Hello,

We sell pool supplies to owners of small garden pools, and want our own cordless pool cleaning robot for the floor. Most of our customers have round pools up to 3.6 m across (10 m² of floor) and up to 2 m deep, with a flat bottom. They will not pay for a large corded cleaner, and they tire of the hand vacuum.

The owner lowers it in, and it cleans for 30 minutes on one charge, turning back at walls by itself without a remote or phone. It must hold leaves, and sand down to 0.2 mm. It should also work in shallow pools with 0.4 m of water. The water is chlorinated, at 10 to 35 °C, and the robot will lie in the sun. The electrics must be IP68 at 2 m. It must stop itself when jammed or out of the water, and recharge from a household 5 V, 2 A USB supply in under 4 hours.

Put away, it has to fit a 300 x 300 x 220 mm space in our carton, and weigh no more than 2.3 kg dry. People will lift it out full of water with one hand (allow 50 N) and set it down hard on one side (250 N). It should drain within 20 seconds when lifted. Emptying the dirt must need no tools.

We plan for 50,000 a year. The shop price is 99 euros, so the packed robot may cost us about 22 euros to make.

Our factory moulds plastics and rubber, stamps and bends sheet metal, and runs assembly lines. Regular suppliers do machining, castings, extrusions, bar and wire work, textiles, coatings, circuit boards, motors and batteries.

Regards,
Product management, garden and pool

# The design

**What the pool asks for**

Ten square metres in 30 minutes is modest. With a 110 mm inlet mouth and only 0.09 m/s, the robot sweeps 0.09 × 0.11 × 1,800 s = 18 m². Simple back-and-forth travel with a drifting heading may therefore serve, without navigation. Swept at random, though, e^(−1.8) = 17% of the floor would be missed, so the real speed must prove higher.

The load cases are 50 N on one handle, 250 N on one side wheel and 0.2 bar on the sealed space. The price leaves little for motors, seals and sensors.

**One motor to clean and to travel**

| Choice | For | Against | Verdict |
|---|---|---|---|
| Pump plus geared wheel drive | sure direction | a second motor, reducer and wet shaft seal | too dear |
| Two pumps, one for each direction | simple control | a second 120 g motor, impeller and seal | too dear |
| One pump, jet turned by a servo | can be timed | actuator, wall sensor, another sealed shaft | too dear |
| One pump, jet turned by its own swirl | one motor, one shaft seal | release must be tuned in water | chosen |

Water enters through the floor, drops its dirt in the tub, rises through a mesh and leaves by one of two opposed outlets. The jet pushes the robot; all wheels run free.

The three-vane impeller is 28 mm across with 16 mm pitch. At 7,500 rpm the pitch advances 0.016 × 125 = 2 m/s. I expect 48 l/min after slip, to be tested. Through the 42 × 25.5 mm duct that is 0.75 m/s, so the thrust is 0.8 kg/s × 0.75 = 0.6 N.

The impeller needs an estimated 8.3 mN m and the seal 1.5, together 9.8, against the motor's rated 10 and peak 20. No reducer is needed, but the margin is thin. At 1.6 A the motor draws 7.4 × 1.6 = 11.8 W, or 5.9 Wh a run. Two 18650 cells hold 7.4 × 2 = 14.8 Wh.

**Turning back at a wall**

The impeller discharges into a channel that turns about the same axis, and the swirl always drags it one way. A cover keyed to the channel carries two pegs, one high and one low, half a turn apart. The shaft of a floating paddle stands in their path.

- At standstill the paddle is upright, and a round-backed pallet on its shaft holds a peg. The jet keeps its direction while the robot gathers way.
- Drag lays the paddle back. At about 25 degrees the peg drops from the pallet onto a tab.
- At a wall the drag ends and the paddle rises. The tab lets the peg go, the channel makes half a turn, and the pallet catches the other peg.

Foam rights the paddle with an estimated 4.5 mN m. Guide vanes straighten the jet so that it does not cancel the swirl's drag. I estimate 5 mN m to turn the channel, against under 2 of sleeve friction. A greased or sealed bearing would add drag, so the channel hangs in an open 15 × 24 × 5 mm bearing with acetal rings and glass balls.

**Staying down and changing course**

The sealed pod displaces about 33 cm² × 8.5 cm = 0.28 litre, a lift of 2.7 N. Its motor and cells weigh only 2.1 N, and the plastics almost float. Two steel bars low in the tub add 2 × 1.46 = 2.9 N under water. The jet tips with 0.6 × 0.13 = 0.08 N m; the bars resist with 2.9 × 0.09 = 0.26 N m.

The cost aim settles the bars: standard flat steel, sawn and drilled, needs no casting pattern.

Two 84 mm side wheels and two casters carry the robot. The casters, front and rear, have no trail and an offset rim, so floor seams swing them to the end of a 3 degree slot. Their 186 mm spacing gives a path radius of 93 / tan 3° = 1.8 m, half the largest pool. A second slot of 1.5 degrees doubles it. With more swing, the path could close into a circle that never meets a wall.

With 250 N at the middle of a side wheel, the 10 mm spigot sees 250 × 5.5 / 96 mm³ = 14 MPa. The foot of its boss sees 250 × 23 / 221 = 26 MPa before its six ribs count. The load falls almost midway between the two bearings. Set down tilted, however, the robot lands on the wheel's outer edge: 250 × 21 / 96 = 55 MPa in the spigot, above the roughly 45 MPa at which ASA yields, and 250 × 38.5 / 221 = 44 MPa at the foot. A thicker spigot or a steel axle is needed, with the bearings further apart.

**Dirt in, water out**

A silicone flap closes the 12 × 80 mm inlet throat when the pump stops. The 180 micron mesh is moulded into a tray between tub and dome. Two flaps that drain its clean side are held shut by suction, and open under the water's weight when the robot is lifted.

The scraper is held through two holes in the inlet's roof. Split snap legs would leave 1.6 mm slots into the dirt chamber, 1.6 / 0.2 = 8 grains of sand wide. Its legs therefore end in solid tongues, heat-staked inside the tub. Each head, 7.2 × 5.1 mm, covers its 5.6 × 3.5 mm hole and overlaps it by (7.2 − 5.6) / 2 = 0.8 mm all round.

Two clamps join dome and tub. In its middle, each hook lies 9.3 mm outboard of its hinge, so the lifting load draws it shut.

**A dry pod in a wet machine**

Motor, cells and board hang from one lid, inside one housing with one gasket. Separate dry boxes would need cables through seals. Outside pressure presses the lid onto the housing. On the widest flat side wall, 37 mm at 2.4 mm thick, the stress is 0.75 × 0.02 × (37 / 2.4)² = 3.6 MPa. The 2.5 mm lid, taken as a plain disc of 32 mm radius resting on its edge, sees about 1.25 × 0.02 × (32 / 2.5)² = 4.1 MPa.

Two stainless screws through the lid sense water. The board measures motor current to find a stall. Short leads with keyed plugs stay inside the pod, and none crosses a moving joint. The USB lead contains the 8.4 V, 1 A charger; its 8.4 W fits the supply's 10 W only above 84% efficiency, which must be measured. If it falls short, 0.8 A would still charge in 2.5 hours plus the tail.

**What each piece is made of**

At 50,000 a year, moulds pay for themselves. They ask for even walls, draft, rounded inside corners, and faces that lean where steel shuts on steel.

| Pieces | Material | Process |
|---|---|---|
| Tub, dome, handles, clamps, bracket, paddle shells, cover | ASA, for sun | injection moulding |
| Channel shells, fixing plate, pod housing, lid, button ring | ABS | injection moulding |
| Casters, sleeves, bearing ring, snap rings | acetal, for wet sliding and snaps | injection moulding |
| Side wheels, scraper | PP | injection moulding |
| Tray | PP | moulded over the polyester mesh |
| Impeller | PP-GF30 | injection moulding |
| Motor carrier | PBT-GF30 V0 | injection moulding |
| Bumper strips | TPE | injection moulding |
| Gasket, drain flaps, membrane | silicone | pressed in moulds |
| Socket plug | silicone | moulded |
| Inlet flap, cover plate, weight washers, scraper lip, foam, mesh | silicone, PP, PP, EPDM, foam, polyester | die cut |
| Control board | FR4 | etched, then parts placed |
| Counterweights | mild steel S235 | sawn, drilled, galvanised, powder-coated |

Motor, cells, bearings, shaft seal, socket and stainless screws are bought.

**Building and opening it**

The tub receives bumpers, weights, inlet flap, casters, wheels and scraper, which is staked from inside; then the tray is laid in. Carrier, motor, cells and board are wired in the open under the lid before the pod closes. The pod goes under the fixing plate, and that under the dome, after bearing, channel and cover. The paddle slides in sideways and its bracket closes the bearing. Last, the dome is set on and clamped.

The owner opens two clamps, lifts the top off, takes out the tray and tips out the tub.

**Check against the request**

| Target | Verdict |
|---|---|
| 300 × 300 × 220 mm put away | met: 256 × 253 × 185 mm, paddle down |
| 2.3 kg | met: 2.0 kg |
| 0.4 m of water | met: the upright paddle reaches 285 mm |
| 30 minutes | met: 5.9 of 14.8 Wh |
| 10 m² of floor | to be tested; 18 m² swept at 0.09 m/s, with 17% missed if at random |
| Sand of 0.2 mm | not shown: the mesh is 180 micron, and staked heads close the scraper's holes, but the tray's rim has 0.1 mm of play before tolerances, which must be added up; to be tested with sand |
| Leaves held | to be tested |
| Turns back at walls | not met when started against one, see below; otherwise to be tested |
| IP68 at 2 m | to be tested; each pod is also air-tested |
| Chlorinated water at 10 to 35 °C, sun | to be tested |
| Stops when jammed or in air | to be tested |
| Charge in 4 hours | to be tested; 2 Ah at 1 A is 2 hours plus the tail |
| 50 N on a handle | to be tested, with dome and clamps |
| 250 N on one side | not met on the wheel's outer edge: spigot 55 MPa; to be tested with a stronger axle, plastic bearings unproven |
| Drains in 20 s | to be tested; estimate 12 s |
| No tools to empty | met: two hand clamps |
| 22 euros | not costed; one motor, no reducer and sawn bar serve it, but parts and assembly must be priced before release |

Besides the wheel's axle, three weak spots remain open. Started with its jet already pushing it into a wall, the robot needs a nudge, though it should turn back by itself. Before release the buyer must answer: may we ask owners to set it down with one end toward the wall, at a distance that tests must settle, so that it can gather way even toward the wall and meets it squarely? The motor runs within 2% of its rated torque, by estimate; if it measures more in water, the impeller needs a finer pitch or the robot a stronger motor. Coverage depends on chance steering, so a very smooth floor may be cleaned unevenly; if trials confirm it, the casters need a way to swing without seams.

design.py (build123d, millimetres) builds the pieces and their assembly, and ends with product, the parts list, where each made piece names the folder of its shop programs. Its other words: bodies: what moves as one, the first standing still; joins: how the copies of a body hold; joints: a tree, each at 0 in the pose drawn; after: joints that move first; holds_by: the pair that keeps a setting, or hand, or load; stops: copies that meet at the end of a range; followers: pushed along until they touch; rolls: how it runs on the floor; cables: drawn only; order: each copy with the way it comes from, and how far; show: about six seconds of the product at work; comes_out: pulls right out; along: threaded on before the wire is fixed; limbs: a latch, tab or flap that bends as part of its piece; yearly: how many are made in a year; spec: the ratings, loads, sizes and flows of such a product; drives: what moves each axis. Part 1 of 3:

FILE: design.py
"""Cordless jet-driven pool-floor robot. X is the line of travel. The pieces of the pump, the diverter and the pod have their origin on the floor under the pump's axis."""

from functools import cache
from math import acos, atan2, cos, degrees, hypot, radians, sin, tan

from build123d import *


WALL = 2.5
DRAFT, FINE_DRAFT, SHUT_OFF = 1, 0.6, 3  # the last where steel shuts on steel
CORNER_R, ROOT_R = 1.2, 0.6  # inside corners between walls, and at the roots of ribs and bosses
SIDES = (1, -1)
AXIS_X = 9  # the pump stands off the middle of the tub
PILOT = {2.9: 2.3, 3.5: 2.8, 4.2: 3.4, 4.8: 3.9}  # cored holes for tapping screws
CLEAR = {2.5: 2.8, 2.9: 3.2, 3.5: 3.9, 4.2: 4.6}

# Tub
RIM_R, SEAM_Z, BELLY_Z = 122.5, 94, 12
FLOOR_Z = BELLY_Z + WALL
TUB_FOOT_R, TUB_TOP_R, TUB_CORNER, FLANGE_Z = 106.5, 116, 13, 90.5
LIP_R, LIP_Z = (117.3, 119.5), 97
ARCH_R, ARCH_Y, FENDER_Y = 45.5, 88, 114
BAY_X, BAY_Z, BAY_HALF = 67.5, 55, (34, 26)
LUG_X, LUG_T, LUG_Y, LUG_Z, LUG_SPLAY = 57.5, 4, 114.5, 78.5, 29
INLET_X, INLET_MOUTH, INLET_THROAT, INLET_Z = -51.5, (23, 110), (13, 80), 34.5
FLAP_T, FLAP_X, FLAP_ROOT, FLAP_HALF = 1, (-61, -27), -40.5, 44
FLAP_BOSS_D, FLAP_BOSS_Z, FLAP_PLATE_T = 6.6, INLET_Z + 0.85 * FLAP_T, 0.7  # the bosses limit the flap's squeeze to 15%
FLAP_SCREWS = [(-33.5, y) for y in (-34, 0, 34)]
SCRAPER_LEG_Y, SCRAPER_STUDS, SCRAPER_STUD_Z, SCRAPER_LIP_T = 49, (-42, -14, 14, 42), 16, 1.5
WEIGHT, WEIGHT_EDGE, WEIGHT_HOLE, WEIGHT_Z = (65, 35, 10), 2, 9.5, 17.5
WEIGHT_SPOTS = [(3, s * 58) for s in SIDES]
BIG_WASHER = (18, 4.4, 2)  # plastic, so that no metal touches the weight's coat
BUMPER_R, BUMPER_Z, BUMPER_ANGLE, BUMPER_MITRE = 128, (75, 89.5), 47, 67
STUD_D, STUD_Z, STUD_Y = 5, 81.5, (-66, -24, 24, 66)

# Side wheels: local z runs outward from the inner edge
WHEEL_R, WHEEL_W, WHEEL_Y = 42, 31, 95.5
SPOKE_PAIRS, GROOVES, WHEEL_PHASE = 5, 20, -75
WHEEL_BEARING, WHEEL_SEAT_Z, HUB_BORE_R, RACE_R, HUB_Z = (10, 19, 5), 10, 9.6, 8.2, 24  # 6800 bearings; only their outer rings lie beyond RACE_R
AXLE_BOSS_D, AXLE_RIBS, CRUSH_RIBS, WHEEL_WASHER = 12.6, 6, 10, (12, 5.3, 1)

# Casters
CASTER_X, CASTER_R, CASTER_TREAD_R, CASTER_W = 93, 22.5, 18.5, 18
CASTER_SWING = 3  # the tightest path has a radius of 1.8 m, and so meets the wall of a 3.6 m pool; the short slot doubles it
FORK_IN, FORK_OUT, FORK_Z, FORK_DISC_D = 10.5, 14.3, (48, 51), 34
AXLE_D, AXLE_TIP_D, STEM_D, NECK_D, SLEEVE_D, SLEEVE_Z, SOCKET_Z, TOWER_D = 7, 5.8, 11, 9, 15, (53.2, 79), 66, 21.4
AXLE_BARB = 0.4
STEM_BARB, STEM_RAMP = 0.5, 40  # a pull of about 30 N draws the caster out
PEG_D, PEG_R, SLOT_Z = 3.8, 12.3, 58

# Dome: round sections whose centres move from the middle of the tub to the pump's axis
DOME = [  # z, front and rear end
    (SEAM_Z, -RIM_R, RIM_R), (99, -122.3, 122.3), (104, -121.6, 121.6), (109, -119.5, 119.5), (113, -115.5, 116.4), (116.5, -110, 113.2), (120, -103.7, 110),
    (125, -95.5, 105.3), (130, -87.6, 100.5), (135, -80.2, 95.5), (141, -72, 89), (147.3, -63.8, 81.8)]
TOP_R, TOP_Z = 68.5, 151.5
HANDLE_X, HANDLE_R, HANDLE_ANGLE, HANDLE_W, HANDLE_T, HANDLE_Z, WELL_D, WELL_Z = AXIS_X / 2, 104.7, 33, 15, 3.6, 137.3, 15.5, 107
SCOOP_R, SCOOP_Z, SCOOP_HALF, SCOOP_END, SCOOP_SLOPE = 104, 119.3, 9.8, 27, 33
DUCT_HALF, DUCT_Z, HOOD_R, HOOD_Z, HOOD_BLEND, BAR_Y = 22.2, (117.4, 143.4), 97.5, 146.3, 8, 9
CHAMBER_R, PLATE_Z = 66, (111, 113.5)
PLATE_SCREW_R, PLATE_SCREW_ANGLES = 70, (55, 125, 235, 305)
VENTS = [(s * x, y) for s in SIDES for x, y in ((58, 0), (87.5, 29.7), (87.5, -29.7))]
LEDGE_R, LEDGE_Z, LEDGE_HALF = 114, 109.5, 51
ROTOR_BEARING, ROTOR_BEARING_Z = (15, 24, 5), 151.5  # 6802 bearing
RETAINERS, SMALL_WASHER = [(s * 15.3, 0) for s in SIDES], (9, 3.2, 0.8)  # they hold it down against the pump's pressure

# Clamps
HINGE_Y, HINGE_Z, HINGE_BORE, PIN_D = 107.5, 84.5, 5, 4.8
CLAMP_R, HOOK_R, CLAMP_OPEN = 126, 116.8, 59
CATCH_R, CATCH_HEEL_R, CATCH_HALF = 114.6, 117.5, 7

# Paddle: local origin on the pivot, blade toward -X, shells parted at z = 0
PIVOT_Z, PADDLE_DROOP, PADDLE_WALL = 171, 9, 1.8
INNER_CHEEK_Y, OUTER_CHEEK_Y, CHEEK_HALF, FOOT_Z, HEEL_R = (-54.6, -52), (-83, -80), 15.5, (154, 157), 6.5
BRACKET_SCREWS, BRACKET_SEAT_D, BRACKET_SEAT_Z = [(s * 12.5, -76.3) for s in SIDES], 7, 156.5
HUB_D, HUB_BORE, JOURNAL_D, RING_D, RING_END_Y, STOP_X, STOP_T = 15, 8, (12, 16.3), 19, -49.5, 14, 4
RING_PLAY = 0.35  # behind the ring's barb; the cheek's draft takes half of it at the foot
TAB_Y, TAB_W, TAB_Z = -36.5, 7, (4.8, 7.2)
PALLET_R, PALLET_Z, PALLET_WEB = 8, -4.4, 2.4  # the round-backed prong behind the tab
BLADE = [  # edge x, y and the point of the ridge that it rises to
    (-2, -59.5, -2, -65.8), (-20, -59.1, -20, -66), (-37, -58.5, -38, -66.3), (-44.5, -56.5, -52, -65), (-50, -50, -66, -58), (-53, -38, -76, -42), (-55, -22, -79, -26),
    (-57, -8, -80, -15), (-60.5, 3.5, -80.5, -9.5), (-67, 10.5, -81.5, -7), (-78, 14.5, -83, -5.5), (-92, 16, -85.5, -5), (-102, 14.5, -87, -5.5), (-107, 8, -87.5, -8),
    (-111.5, -6, -87.5, -14), (-113.5, -25, -86.5, -28), (-113, -44, -85, -43), (-109.5, -59, -84, -52), (-103, -68, -82, -55.5), (-93, -73, -79, -58),
    (-77, -75, -70, -61), (-55, -75, -55, -65), (-36, -74, -38, -66.3), (-20, -73, -20, -66), (-2, -72.1, -2, -65.8)]
BLADE_HALF = (6.3, 9.5)  # half thickness at the hub and 100 mm out
PADDLE_SCREWS, PADDLE_BOSS_D, PADDLE_SEAT_Z, PADDLE_JOINT_Z = [(-38, -66.3), (-84, -48), (-83, -8)], 6.2, -4, -2
FLOAT_Z, FLOAT_T = -1, 3  # it rights the paddle with 4.5 mN m, which drag balances at a lean of 25 degrees at 0.09 m/s and of 50 at 0.19 m/s
DRAINS_Y = (-22, -38)

# Diverter: local +X is the tall arm of the cover, and the mouth of the channel, which is keyed a quarter turn behind it
COVER_R, COVER_Z, COVER_ANGLE, ARM_HALF, ARM_T, ARM_Z, COVER_PEG = 29.5, (155, 171), 132, 8, 4.2, 184, (40, -3.5)
ARM_X = COVER_R + 4
PEG_Z = (PIVOT_Z - 4, PIVOT_Z + 4.4)  # the tips of the pegs, centred on the shaft as the float lifts it in its bearings
JET_ANGLE = 272  # where the tall peg lies against the leaning paddle's tab, and the mouth faces the front outlet
CHANNEL_R, CHANNEL_Z, CHANNEL_WALL, MOUTH_HALF = 61.5, (115.5, 130, 145), 2, 21
MOUTH_SKEW = 11  # the centre of the mouth's arc lies toward its leading side
VOLUTE, TONGUE_R = (-1, -5, 29), 3.5
GUIDES_Y, GUIDE_X, GUIDE_Z = (-BAR_Y, 0, 12.5), (24, 45, 55), (123, 142)  # the first stands behind a bar of the outlet
CHANNEL_SCREWS = [(-31.5, -21), (-22, 22.3), (42, 26), (42, -26)]
SPIGOT_D, SPIGOT_FLAT, THROAT_D, EYE_D = 10.6, 4.4, 33.4, 29.4
IMPELLER_R, IMPELLER_HUB_R, IMPELLER_Z = 14, 4, (107.5, 113.5, 118)
VANES, VANE_PITCH = 3, 16  # 48 l/min for 8.3 mN m at 7500 rpm, and a jet of 0.6 N
VANE_SECTIONS = [(-25, 0.5), (-20, 0.85), (0, 1.3), (20, 0.85), (25, 0.5)]  # angle and thickness: both edges taper to a land

# Drive pod
POD = [(0, 0, 20), (34, -16, 15), (34, 16, 15)]  # nose and corners of its plan at the top: x, y, radius
POD_Z, POD_FLANGE_T = (14, 99), 3.8
LID_Z = POD_Z[1] + WALL
POD_EARS = [(x, s * y) for x, y in ((-20, 24), (19, 38)) for s in SIDES]
GASKET = (-0.5, 1.3, 2.5, 2)  # inner and outer offset, free height, depth of its groove
CARRIER_Z, CARRIER_SCREWS = (92.5, 96), [(12.5, 17), (12.5, -17), (42.6, 0)]
MOTOR_D, MOTOR_L, MOTOR_BOSS, MOTOR_HOLE_Y = 28.5, 47, (10, 2.5), 8.5  # 395 can motor
SHAFT_D, SHAFT_FLAT, FLAT_Z, SHAFT_Z = 3, 1, 110.5, 120.5
CLIP, CLIP_Z = (6, 2.3, 0.6), IMPELLER_Z[2] + 0.2  # DIN 6799 clip and its groove
SHAFT_SEAL, SEAL_Z = (10, 4), POD_Z[1] + 1
CELL_X, CELL_D, PACK_Z = 27, 18.8, (29.8, 97.6)  # two sleeved 18650 cells
ELECTRODES, ELECTRODE, ELECTRODE_Z = [(39, s * 19) for s in SIDES], (4, 8, 8, 3.1), 103.5  # M4 x 8 pan-head screws
O_RING, O_RING_SEAT, NUT = (4, 1), (6.5, 0.8), (7, 2)  # bore and cord; a counterbore for 20% squeeze; flats and height
TAG, TAG_LEG, TAG_ANGLES = (6.6, 4.3, 0.5), (5.25, 8), (-60, 60)  # ring; reach and drop of the barrel
BUTTON, BUTTON_D, JACK, JACK_Z = (0, 0), 14, (37, 19.5), 19.5
PLUG_ANCHOR, ANCHOR_POST, FINGER_SCOOP = (19, 14.5), (5.8, 1.5), (26, 3)  # the post limits the squeeze of the tether's eye
PLUG_T, PULL_TAB, PULL_RAMP = 1.8, (6, 13.5, 8), 20  # start, end and width of the tab
BOARD_Z, BOARD_T, BOARD_PEGS, BOARD_HOLE = 23.5, 1.6, [(20, 6.8), (21, -15), (33, -15)], 3.2
BOARD = [(-15.5, -4.5), (-5.5, -14.9), (32, -26.8), (41, -24.5), (45.2, -17), (45.2, 10.5), (14.7, 10.5, 1), (14.7, 21.2), (-5.5, 14.9), (-15.5, 4.5)]
SOCKETS = {"J1": (41.6, -8, 3, 2.5), "J2": (-10, 0, 2, 2.5), "J3": (41.6, 5.5, 2, 2), "J4": (39, -20.5, 2, 2)}  # x, y, poles, pitch

# Filter tray
TRAY_R, TRAY_Z, MESH_T, TRAY_BLOCK = 112.8, 85, 0.3, (25.5, 84)
DRAIN_WINDOWS, DRAIN_W, DRAIN_Y = (-14, 0, 14), 12, (96, 106.5)  # hung by a handle, the robot empties through the lower drain in about 12 s
DRAIN_FLAP_HALF, DRAIN_FLAP_Y, DRAIN_STUDS, DRAIN_STUD_D = 22, (89.7, 108.5), [(s * 17.5, 92.3) for s in SIDES], 3


# ---------------------------------------------------------------- features that many pieces use

def lean(height, draft=DRAFT):
    return abs(height) * tan(radians(draft))


def polar(r, angle, at=(0, 0)):
    return at[0] + r * cos(radians(angle)), at[1] + r * sin(radians(angle))


def heading(start, end):
    return degrees(atan2(end[1] - start[1], end[0] - start[0]))


def chord(r, y):
    """Where a circle about the origin crosses y."""
    return (r * r - y * y) ** 0.5


def outline(points, plane=Plane.XY):
    """A polygon; a third number rounds that corner."""
    with BuildSketch(plane) as sketch:
        Polygon(*[p[:2] for p in points], align=None)
        for u, v, *radius in points:
            if radius and radius[0]:
                fillet(sketch.vertices().sort_by_distance((u, v, 0))[0], radius[0])
    return sketch.sketch


def rectangle(u0, u1, v0, v1, r=0, plane=Plane.XY):
    return outline([(u0, v0, r), (u1, v0, r), (u1, v1, r), (u0, v1, r)], plane)


def belt(circles, grow=0):
    """The outline of a taut belt round circles (x, y, radius), listed anticlockwise."""
    pairs = list(zip(circles, circles[1:] + circles[:1]))
    normals = [heading(a, b) - degrees(acos((a[2] - b[2]) / hypot(b[0] - a[0], b[1] - a[1]))) for a, b in pairs]
    with BuildSketch() as sketch:
        with BuildLine():
            for (a, b), before, after in zip(pairs, normals[-1:] + normals, normals):
                ThreePointArc(*[polar(a[2] + grow, before + (after - before) % 360 * k / 2, a) for k in range(3)])
                Line(polar(a[2] + grow, after, a), polar(b[2] + grow, after, b))
        make_face()
    return sketch.sketch


def arc_slot(r, start, end, width, at=(0, 0)):
    with BuildSketch() as sketch:
        with BuildLine(mode=Mode.PRIVATE):
            path = CenterArc(at, r, start, end - start)
        SlotArc(path, width)
    return sketch.sketch


def turned(points, mode=Mode.ADD, plane=Plane.XY):
    """Revolves a half section (radius, height) about the plane's normal."""
    section = outline(points, Plane(plane.origin, plane.x_dir, -plane.y_dir))
    revolve(section, Axis(plane.origin, plane.z_dir), mode=mode)


def pegs(spots, d, z0, z1, draft=DRAFT, mode=Mode.ADD, plane=Plane.XY):
    """Round bosses or cored holes: d across at z0, narrowing toward z1."""
    radii = [d / 2, d / 2 - lean(z1 - z0, draft)][::1 if z1 > z0 else -1]
    with Locations(*[plane.location * Pos(x, y, (z0 + z1) / 2) for x, y in spots]):
        if draft:
            Cone(*radii, abs(z1 - z0), mode=mode)
        else:
            Cylinder(d / 2, abs(z1 - z0), mode=mode)


def holes(spots, d, z0, z1, plane=Plane.XY):
    pegs(spots, d, z0, z1, 0, Mode.SUBTRACT, plane)


def pilots(spots, screw, mouth, end, mode=Mode.SUBTRACT, plane=Plane.XY):
    """Cored holes for tapping screws, a little wider at the mouth."""
    pegs(spots, PILOT[screw] + 0.1, mouth, end, FINE_DRAFT, mode, plane)


def tapered(sketch, z0, z1, draft=DRAFT, plane=Plane.XY):
    """The sketch at height z0, extruded to z1 and narrowing on the way."""
    with BuildPart() as prism:
        extrude(sketch, abs(z1 - z0), dir=(0, 0, 1), taper=draft)
    return plane.location * Pos(0, 0, z0) * (prism.part if z1 > z0 else prism.part.mirror(Plane.XY))


def drafted(sketch, z0, z1, draft=DRAFT, mode=Mode.ADD, plane=Plane.XY):
    add(tapered(sketch, z0, z1, draft, plane), mode=mode)


def level(builder, z):
    """The edges that lie flat at height z."""
    return builder.edges().filter_by(lambda edge: all(abs((edge @ k).Z - z) < 0.001 for k in (0, 0.5, 1)))


def corners(builder, room=False, least=35):
    """The sharp inside corners of a piece, or the edges of a room that will leave such corners once it is cut away."""
    beside = {}
    for face in builder.faces():
        for edge in face.edges():
            beside.setdefault(edge, []).append(face)
    normals = {edge: [face.normal_at(edge @ 0.5) for face in faces] for edge, faces in beside.items() if len(faces) == 2}
    return ShapeList(edge for edge, (a, b) in normals.items() if a.get_angle(b) > least and (a.cross(b).dot(edge % 0.5) > 0) == room)


def both_ends():
    return PolarLocations(0, 2)


ORIGIN = [(0, 0)]
ON_AXIS = Pos(AXIS_X, 0, 0)
PUMP = Plane((AXIS_X, 0, 0))
ACROSS = Plane((0, 0, 0), x_dir=(-1, 0, 0), z_dir=(0, 1, 0))  # sketches in (-x, z), height along +Y
HANDLE_POSTS = [polar(HANDLE_R, 90 + s * HANDLE_ANGLE) for s in SIDES]
WELLS = [(HANDLE_X + x, s * y) for x, y in HANDLE_POSTS for s in SIDES]
PLATE_SCREWS = [polar(PLATE_SCREW_R, a) for a in PLATE_SCREW_ANGLES]
LID_SCREWS = [polar(POD[k][2] + 5.8, a, POD[k]) for k, a in ((0, 180), (0, 104), (0, -104), (1, -104), (1, -12), (2, 12), (2, 104))]
CASTERS = [(s * CASTER_X, 0) for s in SIDES]
CELLS = [(CELL_X, s * CELL_D / 2, CELL_D / 2) for s in SIDES]
BOARD_TOP = BOARD_Z + BOARD_T


# ---------------------------------------------------------------- tub

def wheel_arch(r):
    """Round over the axle, splayed below it."""
    return belt([(0, WHEEL_R, r), (0, WHEEL_R - 60, r + lean(60, 2))])


def wheel_recess():
    with BuildPart() as recess:
        drafted(wheel_arch(ARCH_R + 0.7), 130, ARCH_Y, plane=ACROSS)
        fillet(recess.faces().sort_by(Axis.Y)[0].edges(), CORNER_R)
    return recess.part


def caster_bay(grow):
    """The recess for the rear caster, or with grow the housing round it."""
    wide, narrow = BAY_HALF[0] + grow + 2, BAY_HALF[1] + grow
    with BuildPart() as bay:
        section = [(-wide, 0), (wide, 0), (narrow, BAY_Z + grow, 11 + grow), (-narrow, BAY_Z + grow, 11 + grow)]
        extrude(outline(section, Plane.YZ.offset(BAY_X - 10)), 80)
        split(bisect_by=Plane((BAY_X - grow, 0, BELLY_Z), z_dir=(1, 0, -lean(1, 3))))
        fillet(bay.faces().sort_by(Axis.X)[0].edges() - level(bay, 0), CORNER_R + grow)
    return bay.part


def funnel(grow):
    """The inlet from the belly up to the flap's seat."""
    (long, wide), throat = INLET_MOUTH, INLET_THROAT[0]
    with BuildPart() as duct:
        low = rectangle(INLET_X - long / 2 - grow, INLET_X + long / 2 + grow, -wide / 2 - grow, wide / 2 + grow, plane=Plane.XY.offset(BELLY_Z))
        high = rectangle(INLET_X - throat / 2 - grow, INLET_X + throat / 2 + grow, 2 - wide / 2 - grow, wide / 2 - 2 + grow, plane=Plane.XY.offset(INLET_Z - WALL + grow))
        loft([low, high], ruled=True)
        if grow:
            fillet(duct.edges() - level(duct, BELLY_Z) - level(duct, INLET_Z), grow)
            drafted(rectangle(INLET_X - long, INLET_X + long, -0.6 * wide, 0.6 * wide), BELLY_Z, FLOOR_Z, 0)
            fillet(corners(duct), CORNER_R)
        else:
            fillet(duct.edges() - level(duct, BELLY_Z), ROOT_R)
    return duct.part


@cache
def tub_room():
    """The dirt chamber with all that stands in it."""
    with BuildPart() as room:
        turned([(0, FLOOR_Z), (TUB_FOOT_R - WALL + 0.3, FLOOR_Z, TUB_CORNER - WALL), (TUB_TOP_R - WALL, FLANGE_Z), (TUB_TOP_R - WALL + 0.2, SEAM_Z), (0, SEAM_Z)])
        with BuildPart(mode=Mode.PRIVATE) as housing:
            drafted(wheel_arch(ARCH_R + WALL + 0.6), 125, ARCH_Y - 5, plane=ACROSS)
            split(bisect_by=Plane((0, ARCH_Y - WALL - 0.7, BELLY_Z), z_dir=(0, 1, -lean(1, FINE_DRAFT))))
            fillet(housing.faces().sort_by(Axis.Y)[0].edges(), CORNER_R + WALL)
            half = DRAIN_FLAP_HALF + 1  # the chimney that locates the tray and leads its drain out over the wheel
            drafted(rectangle(-half - 2.2, half + 2.2, ARCH_Y - 1.5, 125, 2), WHEEL_R + ARCH_R - 8, SEAM_Z)
            with BuildPart(mode=Mode.SUBTRACT):
                drafted(rectangle(-half, half, ARCH_Y + 0.7, 126, ROOT_R + 0.3), SEAM_Z, WHEEL_R + ARCH_R - 8)
                add(wheel_recess(), mode=Mode.SUBTRACT)
        with both_ends():
            add(housing.part, mode=Mode.SUBTRACT)
            add(caster_bay(WALL), mode=Mode.SUBTRACT)
        drafted(belt(POD, 4.1), BELLY_Z, TRAY_Z, FINE_DRAFT, Mode.SUBTRACT, PUMP)  # the tray closes on the top of the pod's well
        chamber = room.solids().sort_by(SortBy.VOLUME)[-1]
        fillet(corners(chamber, True) - level(chamber, SEAM_Z), CORNER_R)
        add(funnel(WALL), mode=Mode.SUBTRACT)
        # towers that the tray closes, and caps over the pegs' slots, shut the casters out of the chamber
        pegs(CASTERS, TOWER_D, BAY_Z, TRAY_Z, FINE_DRAFT, Mode.SUBTRACT)
        fillet(room.edges(Select.NEW), CORNER_R)
        pegs(CASTERS, SLEEVE_D + 2, TRAY_Z, SOCKET_Z, FINE_DRAFT)
        pegs([(x, s * PEG_R) for x, _ in CASTERS for s in SIDES], PEG_D + 5, BAY_Z, SLOT_Z + 2, mode=Mode.SUBTRACT)
        # bosses and rib under the flap's cover plate
        x = FLAP_SCREWS[0][0]
        with BuildPart(mode=Mode.SUBTRACT) as rib:
            drafted(rectangle(x - 1, x + 1, -FLAP_HALF, FLAP_HALF, 0.7), BELLY_Z, INLET_Z, FINE_DRAFT)
            pegs(FLAP_SCREWS, FLAP_BOSS_D, BELLY_Z, FLAP_BOSS_Z, FINE_DRAFT)
            drafted(rectangle(x - 5, x + 5, -FLAP_HALF - 2, FLAP_HALF + 2), BELLY_Z, FLOOR_Z, 0)
            fillet(corners(rib) - level(rib, INLET_Z), ROOT_R)
        pilots(FLAP_SCREWS, 2.9, FLAP_BOSS_Z, FLOOR_Z + 1, Mode.ADD)
        # seats of the counterweights
        for x, y in WEIGHT_SPOTS:
            for s in SIDES:
                drafted(rectangle(x + s * 20 - 1, x + s * 20 + 1, y - WEIGHT[1] / 2 - 2.4, y + WEIGHT[1] / 2 + 2.4), BELLY_Z, WEIGHT_Z + 3, mode=Mode.SUBTRACT)
                fillet(room.edges(Select.NEW), ROOT_R)
            drafted(rectangle(x - 24, x + 24, y - WEIGHT[1] / 2 - 0.5, y + WEIGHT[1] / 2 + 0.5), WEIGHT_Z + 4, WEIGHT_Z, 3)
        pegs(WEIGHT_SPOTS, 8.8, BELLY_Z, WEIGHT_Z + WEIGHT[2] - 0.2, mode=Mode.SUBTRACT)
        fillet(room.edges(Select.NEW), CORNER_R)
        pilots(WEIGHT_SPOTS, 4.2, WEIGHT_Z + WEIGHT[2], FLOOR_Z, Mode.ADD)
    return room.part


def brace(y, inset=0):
    """A point on the splayed outer wall of a hinge lug."""
    return LUG_X + LUG_T + (LUG_Y - y) * lean(1, LUG_SPLAY) - inset, y


@cache
def make_tub():
    with BuildPart() as fender:
        flare = [(FENDER_Y, 2.6), (FENDER_Y - 6, 2.9), (FENDER_Y - 12, 4), (FENDER_Y - 18, 6.6), (FENDER_Y - 24, 11)]
        loft([ACROSS.offset(y) * wheel_arch(ARCH_R + out) for y, out in flare])
        extrude(outline([(88, 19), (93.5, 19.8), (103.5, 25.5, 10), (FENDER_Y + 1, 46, 25), (FENDER_Y + 1, FLANGE_Z + 2), (88, FLANGE_Z + 2)], Plane.YZ), 70, both=True,
                mode=Mode.INTERSECT)
    with BuildPart() as lugs:
        for s in SIDES:
            wedge = [(LUG_X - 0.35, 82), (LUG_X, LUG_Y + 1), brace(LUG_Y + 1), brace(82)]
            hollow = [(LUG_X + 2.8, 96), (LUG_X + 2.8, LUG_Y - 1.6, 0.6), (*brace(93.5, 2), 1), (LUG_X + 11, 90)]
            drafted(outline([(s * x, *rest) for x, *rest in wedge[::-s]]), SEAM_Z, LUG_Z - 1, FINE_DRAFT)
            drafted(outline([(s * x, *rest) for x, *rest in hollow[::-s]]), LUG_Z - 1, SEAM_Z + 1, FINE_DRAFT, Mode.SUBTRACT)
        extrude(outline([(80, LUG_Z - 0.5), (LUG_Y - 0.4, LUG_Z, 3), (LUG_Y, SEAM_Z, 3), (80, SEAM_Z)], Plane.YZ), 90, both=True, mode=Mode.INTERSECT)
    on_axle, seat = Plane((0, 0, WHEEL_R), x_dir=(-1, 0, 0), z_dir=(0, 1, 0)), WHEEL_Y + WHEEL_SEAT_Z
    with BuildPart() as rib:
        drafted(rectangle(2, ARCH_R + 2, -1.2, 1.2), ARCH_Y - 1, seat)
        side = [(0, ARCH_Y - 2), (ARCH_R + 3, ARCH_Y - 2), (ARCH_R + 3, WHEEL_Y - 2), (WHEEL_R - 7, WHEEL_Y - 1), (12, seat - 3), (0, seat - 3)]
        extrude(outline(side, Plane.XZ), 2, both=True, mode=Mode.INTERSECT)
    with BuildPart() as axle:  # a ribbed boss, with a spigot for the bearings
        r, spigot, end = AXLE_BOSS_D / 2, WHEEL_BEARING[0] / 2 - 0.01, seat + 2 * WHEEL_BEARING[2]
        turned([(0, ARCH_Y - 2), (r + 0.3, ARCH_Y - 2), (r, seat), (spigot, seat), (spigot, end - 0.6), (spigot - 0.3, end), (0, end)], plane=on_axle)
        add([on_axle.location * Rot(0, 0, 360 * k / AXLE_RIBS) * rib.part for k in range(AXLE_RIBS)])
        pegs(ORIGIN, 3 * ARCH_R, ARCH_Y - 2, ARCH_Y, 0, plane=on_axle)
        fillet(corners(axle).filter_by(lambda edge: edge.geom_type != GeomType.CIRCLE or edge.center().Y < WHEEL_Y), ROOT_R)
        split(bisect_by=Plane((0, ARCH_Y, FLOOR_Z), z_dir=(0, -lean(1), 1)))
        pilots(ORIGIN, 4.8, end, ARCH_Y + 1, plane=on_axle)
        drafted(wheel_arch(ARCH_R + 1.2), 130, ARCH_Y - 0.3, mode=Mode.INTERSECT, plane=ACROSS)
    with BuildPart() as tub:
        turned([(0, BELLY_Z), (TUB_FOOT_R, BELLY_Z, TUB_CORNER), (TUB_TOP_R, FLANGE_Z, CORNER_R), (RIM_R - 0.2, FLANGE_Z + 0.3), (RIM_R, SEAM_Z),
                (LIP_R[1], SEAM_Z), (LIP_R[1] - 0.1, LIP_Z - 0.7), (LIP_R[1] - 0.7, LIP_Z), (LIP_R[0] + 0.3, LIP_Z), (LIP_R[0], SEAM_Z), (0, SEAM_Z)])
        with both_ends():
            add([fender.part, lugs.part])
        with both_ends():
            add([wheel_recess(), caster_bay(0)], mode=Mode.SUBTRACT)
            add(axle.part)
        add(tub_room(), mode=Mode.SUBTRACT)
        drafted(belt(POD, 1.7), BELLY_Z - 1, TRAY_Z + 1, FINE_DRAFT, Mode.SUBTRACT, PUMP)
        add(funnel(0), mode=Mode.SUBTRACT)
        throat = rectangle(INLET_X - INLET_THROAT[0] / 2 + 0.5, INLET_X + INLET_THROAT[0] / 2 - 0.5, -INLET_THROAT[1] / 2, INLET_THROAT[1] / 2, 2)
        drafted(throat, INLET_Z - WALL - 1, INLET_Z + 1, mode=Mode.SUBTRACT)
        for s in SIDES:  # holes for the scraper's legs
            drafted(rectangle(INLET_X - 1.75, INLET_X + 1.75, s * SCRAPER_LEG_Y - 2.8, s * SCRAPER_LEG_Y + 2.8), INLET_Z - WALL - 1, INLET_Z + 1, 0, Mode.SUBTRACT)
        pegs(CASTERS, SLEEVE_D + 0.27, BAY_Z - 1, SOCKET_Z + 1, FINE_DRAFT, Mode.SUBTRACT)
        with both_ends():  # a long and a short blind slot for the caster's peg: the two wheel settings
            for side, swing in ((90, CASTER_SWING), (270, CASTER_SWING / 2)):
                drafted(arc_slot(PEG_R, side - swing + 0.9, side + swing - 0.9, PEG_D + 0.4, CASTERS[0]), BAY_Z - 1, SLOT_Z, 0, Mode.SUBTRACT)
        for s in SIDES:
            holes([(y, STUD_Z) for y in STUD_Y], STUD_D, s * 80, s * 125, Plane.YZ)
            holes([(y, HINGE_Z) for y in (HINGE_Y, -HINGE_Y)], HINGE_BORE, s * (LUG_X - 1), s * (LUG_X + 12), Plane.YZ)
            with both_ends():  # grooves that lead the clamp's pins to their holes
                drafted(rectangle(*sorted((s * (LUG_X - 1), s * (LUG_X + 1.7))), HINGE_Z - HINGE_BORE / 2 - 0.2, HINGE_Z + HINGE_BORE / 2 + 0.2), LUG_Y + 1, HINGE_Y, DRAFT,
                        Mode.SUBTRACT, ACROSS)
    return tub.part


def tub_radius(z):
    return TUB_FOOT_R + (TUB_TOP_R - TUB_FOOT_R) * (z - BELLY_Z) / (FLANGE_Z - BELLY_Z)


def bumper_ends():
    """All that lies beyond the strip's two raked ends."""
    low, high = BUMPER_Z
    start = polar(-40, BUMPER_MITRE, polar(TUB_TOP_R, BUMPER_ANGLE))
    mitre = Plane((*start, 0), x_dir=(*polar(1, BUMPER_MITRE + 90), 0), z_dir=(*polar(1, BUMPER_MITRE), 0))
    with BuildPart() as beyond:
        extrude(outline([(-30, 0), (150, 0), (150, 150), (1, 150), (1, high + 2), (-7.2, low - 0.3, 4), (-30, low - 6.4)], mitre), 140)
    return [beyond.part, beyond.part.mirror(Plane.XZ)]


@cache
def make_bumper():
    low, high = BUMPER_Z
    with BuildPart() as bumper:
        for y in range(-72, 73, 12):  # ribs that bear on the tub's wall
            drafted(rectangle(y - 1.1, y + 1.1, low + 2, high - 2), chord(BUMPER_R, y) + 2, 65, FINE_DRAFT, plane=Plane.YZ)
        turned([(tub_radius(low) + 0.2, low), (BUMPER_R - 1.5, low), (BUMPER_R - 1.5, high), (tub_radius(high) + 0.2, high)], Mode.INTERSECT)
        turned([(tub_radius(high - 2.2) + 0.2, high - 2.2), (BUMPER_R - 3, high - 3, 0.8), (BUMPER_R - 3, low), (BUMPER_R - 0.6, low + 0.1, 1), (BUMPER_R, high - 2.4, 2),
                (BUMPER_R - 2, high - 0.6), (tub_radius(high) + 0.2, high)])
        split(bisect_by=Plane.YZ.offset(60))
        add(bumper_ends(), mode=Mode.SUBTRACT)
        for y in STUD_Y:  # studs with a barb behind the wall
            neck, root = chord(tub_radius(STUD_Z) - WALL - 0.5, abs(y) + STUD_D / 2), chord(BUMPER_R - 2.6, y)
            turned([(0, neck - 4), (1.7, neck - 4), (STUD_D / 2 + 0.5, neck - 0.8), (STUD_D / 2 + 0.5, neck), (STUD_D / 2 - 0.1, neck), (STUD_D / 2 - 0.1, root), (0, root)],
                   plane=Plane((0, y, STUD_Z), x_dir=(0, 1, 0), z_dir=(1, 0, 0)))
    return bumper.part


def make_counterweight():
    with BuildPart() as weight:
        Box(*WEIGHT, align=(Align.CENTER, Align.CENTER, Align.MIN))
        fillet(weight.edges().filter_by(Axis.X), WEIGHT_EDGE)
        holes(ORIGIN, WEIGHT_HOLE, 0, WEIGHT[2])
    return weight.part


def ring(outer, inner, height):
    with BuildPart() as part:
        with BuildSketch():
            Circle(outer / 2)
            Circle(inner / 2, mode=Mode.SUBTRACT)
        extrude(amount=height)
    return part.part


def make_special_washer():
    return ring(*BIG_WASHER)


def make_inlet_flap():
    with BuildPart() as flap:
        extrude(rectangle(*FLAP_X, -FLAP_HALF, FLAP_HALF, 3), FLAP_T)
        holes(FLAP_SCREWS, FLAP_BOSS_D - 0.3, 0, FLAP_T)
    return flap.part


def make_inlet_cover_plate():
    x = FLAP_SCREWS[0][0]
    with BuildPart() as plate:
        extrude(rectangle(x - 5, x + 5, -FLAP_HALF, FLAP_HALF, 2), FLAP_PLATE_T)
        holes(FLAP_SCREWS, CLEAR[2.9], 0, FLAP_PLATE_T)
    return plate.part


def make_scraper(staked=True):
    """Local x across the robot, y up, z along the travel. The four studs are heat-staked over the lip, and the two tongues inside the tub."""
    y, seat, tongue = SCRAPER_LEG_Y, INLET_Z - WALL, INLET_Z if staked else INLET_Z + 2.4
    half = [(y + 3.4, 12.5), (y + 3.4, seat), (y + 2.6, seat), (y + 2.6, tongue), (y - 2.6, tongue), (y - 2.6, seat), (y - 4, seat), (y - 4, 19.5, 1)]
    studs = [(u, SCRAPER_STUD_Z) for u in SCRAPER_STUDS]
    with BuildPart() as scraper:
        extrude(outline(half + [(-p[0], *p[1:]) for p in half[::-1]]), 1.5, both=True)
        top = 1.5 + SCRAPER_LIP_T
        pegs(studs, 2.9, 1.5, top if staked else top + 2.6)
        if staked:
            pegs(studs, 4.5, top, top + 1, 0)
            for s in SIDES:  # these heads close the tub's holes to sand
                extrude(rectangle(s * y - 3.6, s * y + 3.6, INLET_Z, INLET_Z + 1), 2.55, both=True)
    return scraper.part


def make_scraper_lip():
    with BuildPart() as lip:
        extrude(rectangle(-SCRAPER_LEG_Y - 2, SCRAPER_LEG_Y + 2, 1, SCRAPER_STUD_Z + 5, 1), SCRAPER_LIP_T)
        holes([(u, SCRAPER_STUD_Z) for u in SCRAPER_STUDS], 3, 0, SCRAPER_LIP_T)
    return lip.part


@cache
def make_clamp():
    """For the +Y side. The hook lies outboard of the hinge, so the load draws it shut; the catch in its middle meets the edge of the dome's ledge with its ramp, and springs 0.5 mm over it."""
    half, low = LUG_X - 0.3, HINGE_Z - 3.3
    with BuildPart() as clamp:
        turned([(CLAMP_R - WALL, low - 1), (CLAMP_R, low - 1), (CLAMP_R, 113, 3), (CLAMP_R - 4.4, 120), (CLAMP_R - 6.2, 119), (CLAMP_R - 3.6, 113.2, ROOT_R), (HOOK_R, LEDGE_Z + 2.5),
                (HOOK_R, LEDGE_Z + 1), (HOOK_R + 0.8, LEDGE_Z + 0.6), (CLAMP_R - WALL, LEDGE_Z + 0.1, CORNER_R)])
        catch = [(CATCH_R, LEDGE_Z + 3.2), (CATCH_R, LEDGE_Z + 2.2), (CATCH_HEEL_R, LEDGE_Z + 0.12), (CLAMP_R - 2, LEDGE_Z), (CLAMP_R - 2, LEDGE_Z + 3.9)]
        extrude(outline(catch, Plane.YZ), CATCH_HALF, both=True)
        with BuildSketch(mode=Mode.PRIVATE) as face:
            with BuildLine():
                Polyline((half - 3, low), (half, low), (half, SEAM_Z - 1))
                ThreePointArc((half, SEAM_Z - 1), (half - 3, 104), (48, 113.8))
                ThreePointArc((48, 113.8), (0, 119.6), (-48, 113.8))
                ThreePointArc((-48, 113.8), (3 - half, 104), (-half, SEAM_Z - 1))
                Polyline((-half, SEAM_Z - 1), (-half, low), (3 - half, low))
                ThreePointArc((3 - half, low), (0, 99.5), (half - 3, low))
            make_face()
        drafted(face.sketch, CLAMP_R + 1, 95, FINE_DRAFT, Mode.INTERSECT, ACROSS)
        for s in SIDES:  # the ears and their hinge pins
            drafted(rectangle(*sorted((s * (half - 3.4), s * (half - 0.25))), low + 0.3, HINGE_Z + 3.2), HINGE_Y + 4.4, HINGE_Y - 3.2, FINE_DRAFT, plane=ACROSS)
            turned([(0, half - 1), (PIN_D / 2, half - 1), (PIN_D / 2, LUG_X + 2.2), (PIN_D / 2 - 0.3, LUG_X + 2.5), (0, LUG_X + 2.5)],
                   plane=Plane((0, HINGE_Y, HINGE_Z), x_dir=(0, 1, 0), z_dir=(s, 0, 0)))
    return clamp.part


# ---------------------------------------------------------------- wheels

@cache
def make_side_wheel():
    seat, mid, inner = WHEEL_BEARING[1] / 2, WHEEL_W / 2, WHEEL_R - 3.8
    bore, ring_z, hub = HUB_BORE_R, WHEEL_SEAT_Z + 2 * WHEEL_BEARING[2], seat + 3.1
    blades = []  # one forked spoke: a nearly straight and a swept blade
    for path in ([(9.2, -12), (24, 26), (inner + 0.7, 40.5)], [(8.8, -32), (23, 5), (inner + 0.7, 0)]):
        with BuildSketch() as blade:
            with BuildLine(mode=Mode.PRIVATE):
                arc = ThreePointArc(*[polar(*p) for p in path])
            SlotArc(arc, 3)
        blades.append(tapered(blade.sketch, 16, WHEEL_W - 0.1, 3.4))
    with BuildPart() as spokes:
        pegs(ORIGIN, 2 * hub, 16, WHEEL_W - 0.1, 3.4)
        with PolarLocations(0, SPOKE_PAIRS):
            add(blades)
        fillet(spokes.edges().filter_by(GeomType.ELLIPSE), 2.5)  # the corners between blades and hub
    with BuildPart() as wheel:
        turned([(0, WHEEL_SEAT_Z - 2), (seat + 2.2, WHEEL_SEAT_Z - 2), (seat + 2.4, 14.4), (inner - 0.1, 15.6), (inner + 0.2, 0), (WHEEL_R - 1, 0, 0.6),
                (WHEEL_R - 0.2, mid / 2, 60), (WHEEL_R, mid),
                (WHEEL_R - 0.3, mid * 1.5, 60), (WHEEL_R - 1.4, WHEEL_W, 0.6), (inner + 0.3, WHEEL_W), (inner, 18.1), (hub + 1.2, 17, 4), (seat, 21), (0, 21)])
        add(spokes.part)
        turned([(0, WHEEL_SEAT_Z - 2), (RACE_R - 0.9, WHEEL_SEAT_Z - 2), (RACE_R - 1, WHEEL_SEAT_Z - 1), (RACE_R, WHEEL_SEAT_Z - 1), (RACE_R, WHEEL_SEAT_Z),
                (seat, WHEEL_SEAT_Z), (bore, ring_z), (bore + 0.4, ring_z + 0.6), (bore + 0.42, ring_z + 1.75), (bore + 0.03, ring_z + 1.8),
                (bore + 0.08, HUB_Z - 0.6), (bore + 0.5, HUB_Z - 0.1), (hub, HUB_Z - 0.1), (26, WHEEL_W - 1.6, 40), (inner + 1, WHEEL_W - 0.4), (inner + 1, WHEEL_W + 1),
                (0, WHEEL_W + 1)], Mode.SUBTRACT)
        crush = [polar(seat + 0.9, 360 * (k + 0.5) / CRUSH_RIBS) for k in range(CRUSH_RIBS)]  # ribs in the drafted seat grip both bearings
        pegs(crush, 2, WHEEL_SEAT_Z, ring_z - 1, 0)
        pegs(crush, 2, ring_z - 1, ring_z, 14)
        for edge, way, start in ((0, 1, 0), (WHEEL_W, -1, 180 / GROOVES)):
            floor = Plane((WHEEL_R - 2.1, 0, edge), x_dir=(0.05, 0, way), z_dir=(1, 0, -0.05 * way))
            with PolarLocations(0, GROOVES, start):
                drafted(belt([(-2, 0, 1.9), (11.5, 0, 1.4)]), 0, 4, 0, Mode.SUBTRACT, floor)
    return wheel.part


def make_snap_ring():
    """It holds the outer rings, and its lip screens the bearings and the washer."""
    seat, top = HUB_BORE_R - 0.03, HUB_Z - WHEEL_SEAT_Z - 2 * WHEEL_BEARING[2]
    with BuildPart() as retainer:
        turned([(RACE_R, 0), (seat - 0.3, 0), (seat + 0.4, 1), (seat + 0.4, 1.68), (seat, 1.7), (seat, top), (seat + 0.45, top), (seat + 0.4, top + 1.1), (5.3, top + 1.1),
                (5.3, top - 0.6), (RACE_R - 0.1, top - 0.6)])
    return retainer.part


@cache
def make_caster_fork():
    """It has no trail: each seam of the floor tugs at the wheel's offset rim, and swings the peg to the end of its slot."""
    low, high = FORK_Z
    half = [(FORK_IN, 11), (FORK_OUT, 11), (FORK_OUT, low), (FORK_DISC_D / 2 + 1, low), (FORK_DISC_D / 2 + 1, high)]
    with BuildPart() as fork:
        section = outline(half + [(-u, v) for u, v in half[::-1]] + [(-FORK_IN, low, 1.5), (FORK_IN, low, 1.5)])
        for s in SIDES:
            drafted(section, 0, s * 19, plane=Plane.YZ)
        with BuildSketch(Plane.XZ):
            add(belt([(0, CASTER_R, 10), (0, low, 10.6)]))
            add(rectangle(-19, 19, low - 0.5, high + 1))
        extrude(amount=20, both=True, mode=Mode.INTERSECT)
        turned([(0, 0), (FORK_DISC_D / 2, 0), (FORK_DISC_D / 2, high - 0.8), (FORK_DISC_D / 2 - 1, high + 0.2), (0, high + 0.2)], Mode.INTERSECT)
        for s in SIDES:  # a rib on each cheek
            rib = [(FORK_OUT - 1, CASTER_R + 6), (FORK_OUT + 0.6, CASTER_R + 6), (FORK_OUT + 1.8, low + 1), (FORK_OUT - 1, low + 1)]
            extrude(outline([(s * y, z) for y, z in rib[::s]], Plane.YZ), 1, both=True)
        holes([(0, CASTER_R)], AXLE_D + 0.1, -20, 0, ACROSS)
        holes([(0, CASTER_R)], AXLE_TIP_D + 0.1, 0, 20, ACROSS)
        r, neck, top = STEM_D / 2, NECK_D / 2, SLEEVE_Z[1] + 0.1
        crest = top + STEM_BARB / lean(1, STEM_RAMP)
        turned([(0, high - 1), (r + 1.3, high - 1), (r + 1.3, SLEEVE_Z[0] - 0.1), (r, SLEEVE_Z[0] - 0.05), (r, SOCKET_Z + 1), (neck, SOCKET_Z + 3), (neck, top),
                (neck + STEM_BARB, crest), (neck + STEM_BARB, crest + 0.5), (neck - 0.9, top + 4.2), (0, top + 4.4)])
        pocket = [(3, high + 0.1), (3, high + 1), (1.6, SLEEVE_Z[0] - 0.5), (1.6, top + 1.5)]
        for s in SIDES:  # the stem is cored from both sides to a web
            drafted(outline(pocket + [(-u, *rest) for u, *rest in pocket[::-1]]), s * 8, s * 1.1, 1, Mode.SUBTRACT, Plane.YZ)
        turned([(0, high - 1), (PEG_D / 2, high - 1), (PEG_D / 2, SLOT_Z - 0.9), (PEG_D / 2 - 0.5, SLOT_Z - 0.4), (0, SLOT_Z - 0.4)], plane=Plane((0, PEG_R, 0)))
    return fork.part


def sleeve_bore():
    """Radius and height, from the lips down to the mouth."""
    (low, high), bore, lip = SLEEVE_Z, STEM_D / 2 + 0.15, NECK_D / 2 + 0.15
    return [(lip, high), (lip + 0.03, high - 1.2), (bore - 0.02, SOCKET_Z + 2), (bore + 0.1, low + 0.4), (bore + 0.4, low)]


def make_caster_sleeve():
    """Its four long fingers catch 0.35 mm behind the head of the stem."""
    (low, high), r = SLEEVE_Z, SLEEVE_D / 2
    with BuildPart() as sleeve:
        turned([(r + 1.8, low), (r + 1.8, BAY_Z), (r + 0.08, BAY_Z), (r - 0.04, SOCKET_Z + 0.1), (r + 0.4, SOCKET_Z + 0.12), (r + 0.4, SOCKET_Z + 0.9),
                (r - 0.3, SOCKET_Z + 2.6), (r - 1.3, high), *sleeve_bore()])
        with PolarLocations(0, 2, 45, 180):
            drafted(rectangle(-r - 2, r + 2, -1, 1), high + 1, SOCKET_Z + 1.3, 2, Mode.SUBTRACT)
    return sleeve.part


def make_caster_wheel():
    w, bore, hub, r = CASTER_W / 2, AXLE_D / 2 + 0.15, FORK_IN - 0.4, CASTER_TREAD_R
    with BuildPart() as wheel:
        turned([(bore, 0), (bore + 0.11, -hub), (bore + 2.2, -hub), (bore + 2.4, -1.2, 1), (r - 2.7, -1.2, 1), (r - 2.4, -w), (r - 0.2, -w, 0.6), (r, w - 3.6, 0.8),
                (CASTER_R, w - 3.4, 1.6), (CASTER_R, w, 1.6), (r - 2.4, w), (r - 2.7, 1.2, 1), (bore + 2.4, 1.2, 1), (bore + 2.2, hub), (bore + 0.11, hub)])
    return wheel.part


def make_caster_axle():
    r, tip, crest, out = AXLE_D / 2, AXLE_TIP_D / 2, AXLE_TIP_D / 2 + AXLE_BARB, FORK_OUT + 0.1
    with BuildPart() as axle:
        turned([(0, -out - 1.8), (5, -out - 1.5), (5, -out - 0.1), (r, -out), (r, FORK_IN - 0.4), (tip, FORK_IN - 0.2), (tip, out), (crest + 0.1, out + 0.05),
                (crest + 0.1, out + 0.8), (tip - 0.5, out + 3.4), (0, out + 3.5)])
        for s in SIDES:  # split tip and coring
            drafted(rectangle(-0.85, 0.85, 7.5, out + 5, 0.7), s * 5, 0, 2, Mode.SUBTRACT, Plane.YZ)
            drafted(rectangle(-1.1, 1.1, -out + 1, 4, 0.8), s * 5, s * 0.9, 2, Mode.SUBTRACT, Plane.YZ)
        with BuildSketch(Plane.XY.offset(out)):  # the barbs fade out toward the split, so that the closed tip passes the cheek's hole
            Circle(crest + 1)
            SlotOverall(2 * crest, AXLE_TIP_D, rotation=90, mode=Mode.SUBTRACT)
        extrude(amount=3.5, mode=Mode.SUBTRACT)
    return axle.part

# ---------------------------------------------------------------- dome

def scoop(grow):
    """The hollow under the +Y handle."""
    depth = 32
    width = 2 * (SCOOP_HALF + lean(depth + grow, SCOOP_SLOPE) + grow / 2)
    with BuildPart() as hollow:
        drafted(arc_slot(SCOOP_R, SCOOP_END, 180 - SCOOP_END, width), SCOOP_Z + depth, SCOOP_Z - grow, SCOOP_SLOPE)
        fillet(hollow.edges().group_by(Axis.Z)[0], 10 + grow)
    return hollow.part


def ledge(grow):
    """The notches that the clamps hook into."""
    with BuildPart() as notch:
        turned([(LEDGE_R - grow, LEDGE_Z - grow, CORNER_R + grow / 2), (130, LEDGE_Z - grow), (130, 120), (LEDGE_R - grow - 0.6, 120)])
        drafted(rectangle(-LEDGE_HALF - grow - 0.5, LEDGE_HALF + grow + 0.5, -140, 140), 121, 100, 2, Mode.INTERSECT)
    return notch.part


def dome_body(wall=0):
    """The shoulder and the cone, or with wall the room inside them."""
    with BuildPart() as body:
        for k, (z, front, rear) in enumerate(DOME):
            below, above = DOME[max(k - 1, 0)], DOME[min(k + 1, len(DOME) - 1)]
            slope = atan2((below[2] - below[1] - above[2] + above[1]) / 2, above[0] - below[0]) if k else 0
            with BuildSketch(Plane(((front + rear) / 2, 0, z - wall * sin(slope)), x_dir=(1, 0, 0), z_dir=(0, 0, 1))):
                Circle((rear - front) / 2 - wall * cos(slope))
        loft()
    return body.part


def outlet(end):
    """The passage through one hood, with its two bars left standing."""
    (sill, roof), reach, root = DUCT_Z, 150, CHAMBER_R - 6
    grow = lean(reach - root, FINE_DRAFT)
    with BuildPart() as passage:
        drafted(rectangle(-DUCT_HALF - grow + 0.3, DUCT_HALF + grow - 0.3, sill - grow + 0.4, roof + grow - 0.4), end * reach, end * root, FINE_DRAFT, plane=Plane.YZ)
        fillet(passage.edges().sort_by(SortBy.LENGTH)[-4:], CORNER_R)
        for y in (BAR_Y, -BAR_Y):
            tip = 1.25 - lean(HOOD_R - root, FINE_DRAFT)
            extrude(outline([(end * root, y - 1.25), (end * (HOOD_R - 1), y - tip), (end * (HOOD_R - 1), y + tip), (end * root, y + 1.25)], Plane.XY.offset(sill - 2)), 30,
                    dir=(0, 0, 1), mode=Mode.SUBTRACT)
            fillet(passage.edges(Select.NEW).filter_by(lambda edge: edge.length > roof - sill + 2), ROOT_R)
    return ON_AXIS * passage.part


def handle_sides():
    return Locations(*[Pos(HANDLE_X, 0, 0) * Rot(0, 0, turn) for turn in (0, 180)])


@cache
def dome_room():
    """The space under the dome with all that hangs in it."""
    with BuildPart() as room:
        add(dome_body(WALL))
        with handle_sides():
            add(scoop(WALL), mode=Mode.SUBTRACT)
        fillet(room.edges(Select.NEW), 3)
        pegs(WELLS, WELL_D + 4.6, 124, WELL_Z - WALL, mode=Mode.SUBTRACT)
        fillet(room.edges(Select.NEW), CORNER_R)
        with BuildPart(mode=Mode.SUBTRACT) as duct:
            drafted(rectangle(-130, 130, -DUCT_HALF - 3.3, DUCT_HALF + 3.3), TOP_Z, DUCT_Z[0] - 2.8, FINE_DRAFT)
            fillet(level(duct, DUCT_Z[0] - 2.8).filter_by(Axis.X), 3)
        fillet(room.edges(Select.NEW), CORNER_R)
        pegs(ORIGIN, 2 * CHAMBER_R + 4.6, TOP_Z, PLATE_Z[1], FINE_DRAFT, Mode.SUBTRACT, PUMP)
        fillet(room.edges(Select.NEW), CORNER_R)
        add(ledge(WALL), mode=Mode.SUBTRACT)
        fillet(room.edges(Select.NEW).sort_by(SortBy.LENGTH)[-2:], ROOT_R)  # under the ledges
        pegs(PLATE_SCREWS, 8.6, TOP_Z, PLATE_Z[1], FINE_DRAFT, Mode.SUBTRACT, PUMP)
        with BuildPart() as chamber:
            pegs(ORIGIN, 2 * CHAMBER_R, PLATE_Z[1], TOP_Z - WALL, FINE_DRAFT, plane=PUMP)
            fillet(level(chamber, TOP_Z - WALL), CORNER_R)
        pilots(PLATE_SCREWS, 4.2, PLATE_Z[1], 143, Mode.ADD, PUMP)
        for angle in (18, 42, 138, 162):  # ribs that hold the tray down
            with PolarLocations(0, 2, angle):
                drafted(rectangle(LIP_R[0] - 3.6, RIM_R, -1, 1), 118, LIP_Z + 0.1, FINE_DRAFT, Mode.SUBTRACT)
            fillet(room.edges(Select.NEW), ROOT_R)
    return room.part


def cheek_holes(y0, y1):
    """The seat of the bearing ring, and the window for the bracket's tongue."""
    with BuildPart() as cores:
        pegs([(0, PIVOT_Z)], RING_D, y0, y1, 0, plane=ACROSS)
        drafted(rectangle(-3.3, 3.3, FOOT_Z[0] - 0.1, FOOT_Z[1] + 0.1), y0, y1, 0, plane=ACROSS)
    return cores.part


@cache
def dome_skin():
    """The outside of the dome, with all that stands on it."""
    outer, inner = INNER_CHEEK_Y
    with BuildPart() as cheek:
        with BuildSketch(ACROSS.offset(outer - 1)):
            add(belt([(0, PIVOT_Z - 1.5, CHEEK_HALF - 0.3), (0, TOP_Z - 10, CHEEK_HALF + 0.2)]))
        extrude(amount=5)
        drafted(rectangle(-20, 20, outer - 0.2, inner + 0.4), TOP_Z - 1, PIVOT_Z + 16, FINE_DRAFT, Mode.INTERSECT)
        with BuildPart():  # the pad round the bearing ring
            extrude(ACROSS.offset(inner - 1) * belt([(0, PIVOT_Z, RING_D / 2 + 2), (0, TOP_Z - 10, RING_D / 2 + 2.4)]), 5, dir=(0, 1, 0))
            drafted(rectangle(-20, 20, outer - 1, RING_END_Y + 0.2), TOP_Z - 1, PIVOT_Z + 16, FINE_DRAFT, Mode.INTERSECT)
        stop_z = PIVOT_Z - lean(STOP_X, PADDLE_DROOP) - STOP_T / 2 / cos(radians(PADDLE_DROOP))
        for s in SIDES:  # the paddle's two stops
            drafted(rectangle(*sorted((s * (STOP_X - 2.6), s * (STOP_X + 0.15))), outer - 3.9, inner - 1), TOP_Z - 1, stop_z, FINE_DRAFT)
        add(cheek_holes(outer - 1, RING_END_Y + 0.3), mode=Mode.SUBTRACT)
    with BuildPart() as hood:
        turned([(60, DUCT_Z[0] - 4), (HOOD_R + 0.6, DUCT_Z[0] - 4), (HOOD_R, HOOD_Z, 0.8), (TOP_R, HOOD_Z + 0.6), (60, HOOD_Z + 0.6)])
        foot, crown = DUCT_HALF + 3.5, DUCT_HALF + 2.5
        extrude(outline([(-foot, 110), (foot, 110), (crown, HOOD_Z + 0.7, 2.5), (-crown, HOOD_Z + 0.7, 2.5)], Plane.YZ), 130, mode=Mode.INTERSECT)
    seat, seat_top = ROTOR_BEARING[1] / 2 - 0.04, ROTOR_BEARING_Z + ROTOR_BEARING[2]
    with BuildPart() as skin:
        add(dome_body())
        with handle_sides():
            add(scoop(0), mode=Mode.SUBTRACT)
        add(ledge(0), mode=Mode.SUBTRACT)
        turned([(0, TOP_Z - 5), (TOP_R + 1.7, TOP_Z - 5), (TOP_R, TOP_Z, 1.2), (0, TOP_Z)], plane=PUMP)
        with Locations(ON_AXIS):
            add(cheek.part)
            with both_ends():
                add(hood.part)
        feet = {skin.edges().sort_by_distance((AXIS_X + end * HOOD_R, s * BAR_Y, DUCT_Z[0] + 9))[0] for end in SIDES for s in SIDES}
        fillet(list(feet), HOOD_BLEND)  # each hood's face runs into the slope
        pegs(BRACKET_SCREWS, 8.4, 134, FOOT_Z[0], plane=PUMP)
        pegs(ORIGIN, 2 * seat + 5, TOP_Z - 1, seat_top, plane=PUMP)
        pegs(RETAINERS, 6.4, TOP_Z - 1, seat_top, plane=PUMP)
        pilots(RETAINERS, 2.9, seat_top, seat_top - 6.3, plane=PUMP)
        with BuildPart(mode=Mode.SUBTRACT) as wells:
            pegs(WELLS, WELL_D + 0.3, 128, WELL_Z)
            fillet(level(wells, WELL_Z), ROOT_R)
        holes(WELLS, CLEAR[4.2], WELL_Z - WALL - 1, WELL_Z + 1)
        pilots(BRACKET_SCREWS, 3.5, FOOT_Z[0], 143.5, plane=PUMP)
        pegs(VENTS, 3.8, TOP_Z + 1, 122, mode=Mode.SUBTRACT, plane=PUMP)
        turned([(0, TOP_Z - 4), (seat - 1.3, TOP_Z - 4), (seat - 1.3, ROTOR_BEARING_Z), (seat, ROTOR_BEARING_Z), (seat, seat_top - 0.5), (seat + 0.5, seat_top), (0, seat_top)],
               Mode.SUBTRACT, PUMP)
    return skin.part


@cache
def make_dome():
    with BuildPart() as dome:
        add(dome_skin())
        add(dome_room(), mode=Mode.SUBTRACT)
        add([outlet(end) for end in SIDES], mode=Mode.SUBTRACT)
    return dome.part


@cache
def make_handle():
    """For the +Y side."""
    start, end, under = 90 - HANDLE_ANGLE, 90 + HANDLE_ANGLE, HANDLE_Z - HANDLE_T
    with BuildPart() as handle:
        drafted(arc_slot(HANDLE_R, start - 0.6, end + 0.6, HANDLE_W + 0.6), under, HANDLE_Z - 0.4, 3)
        fillet(handle.edges().group_by(Axis.Z)[-1], 1.5)
        drafted(arc_slot(HANDLE_R, start, end, HANDLE_W - 3.2), HANDLE_Z - 0.4, HANDLE_Z, 30)  # a raised band along the top
        drafted(arc_slot(HANDLE_R, start, end, 2.8), under + 1, under - 4.5)
        pegs(HANDLE_POSTS, 9, under + 1, WELL_Z, FINE_DRAFT)
        for (x, y), angle in zip(HANDLE_POSTS, (end, start)):
            for turn in (angle + 45, angle - 45):  # cross ribs
                drafted(rectangle(-6.6, 6.6, -1.1, 1.1), under + 0.5, WELL_Z, FINE_DRAFT, plane=Plane((x, y, 0), x_dir=(*polar(1, turn), 0), z_dir=(0, 0, 1)))
        pilots(HANDLE_POSTS, 4.2, WELL_Z, under)
        for x, y in HANDLE_POSTS:  # the shallow ring on top of each post
            turned([(4, HANDLE_Z + 1), (4, HANDLE_Z - 0.3), (4.8, HANDLE_Z - 0.3), (4.8, HANDLE_Z + 1)], Mode.SUBTRACT, Plane((x, y, 0)))
    return handle.part


@cache
def make_paddle_bracket():
    (outer, inner), (low, high) = OUTER_CHEEK_Y, FOOT_Z
    root, tip = INNER_CHEEK_Y[0] - 0.4, INNER_CHEEK_Y[1] + 1.5
    teeth = [(CHEEK_HALF + 0.2, outer - 1), (CHEEK_HALF - 0.3, root - 4), (STOP_X - 3.2, root - 4), (STOP_X - 3.3, root), (3.1, root), (2.9, tip - 0.8), (2.2, tip)]
    with BuildPart() as bracket:
        extrude(outline([(outer, low - 0.08, HEEL_R), (tip, low + 0.25), (tip, high - 0.25), (inner, high + 0.08, HEEL_R - 3), (inner, PIVOT_Z + 15), (outer, PIVOT_Z + 15)],
                        Plane.YZ), 20, both=True)
        drafted(outline(teeth + [(-u, v) for u, v in teeth[::-1]]), low - 1, PIVOT_Z + 15, 0, Mode.INTERSECT)
        with BuildSketch(ACROSS.offset(outer - 1)):
            with Locations((0, PIVOT_Z - 3)):
                Ellipse(CHEEK_HALF + 0.6, 14)
            add(rectangle(-20, 20, low - 1, PIVOT_Z - 3))
        extrude(amount=40, mode=Mode.INTERSECT)
        pegs([(0, PIVOT_Z)], JOURNAL_D[0] + 4.6, inner - 1, inner + 4.5, plane=ACROSS)
        pegs([(0, PIVOT_Z)], JOURNAL_D[0] + 0.45, inner + 4.5, outer, FINE_DRAFT, Mode.SUBTRACT, ACROSS)
        holes(BRACKET_SCREWS, CLEAR[3.5], low - 1, high)
        holes(BRACKET_SCREWS, BRACKET_SEAT_D, BRACKET_SEAT_Z, high + 5)
    return bracket.part


def make_bearing_ring():
    bore, r, length = JOURNAL_D[1] / 2 + 0.15, RING_D / 2 - 0.03, RING_END_Y - INNER_CHEEK_Y[0] + RING_PLAY
    with BuildPart() as bush:
        turned([(bore + 0.4, -1.5), (r + 1.4, -1.5), (r + 1.4, 0), (r, 0), (r, length), (r + 0.4, length), (r + 0.4, length + 0.6), (r - 0.2, length + 1.6), (bore, length + 1.6),
                (bore, -1.1)])
    return bush.part
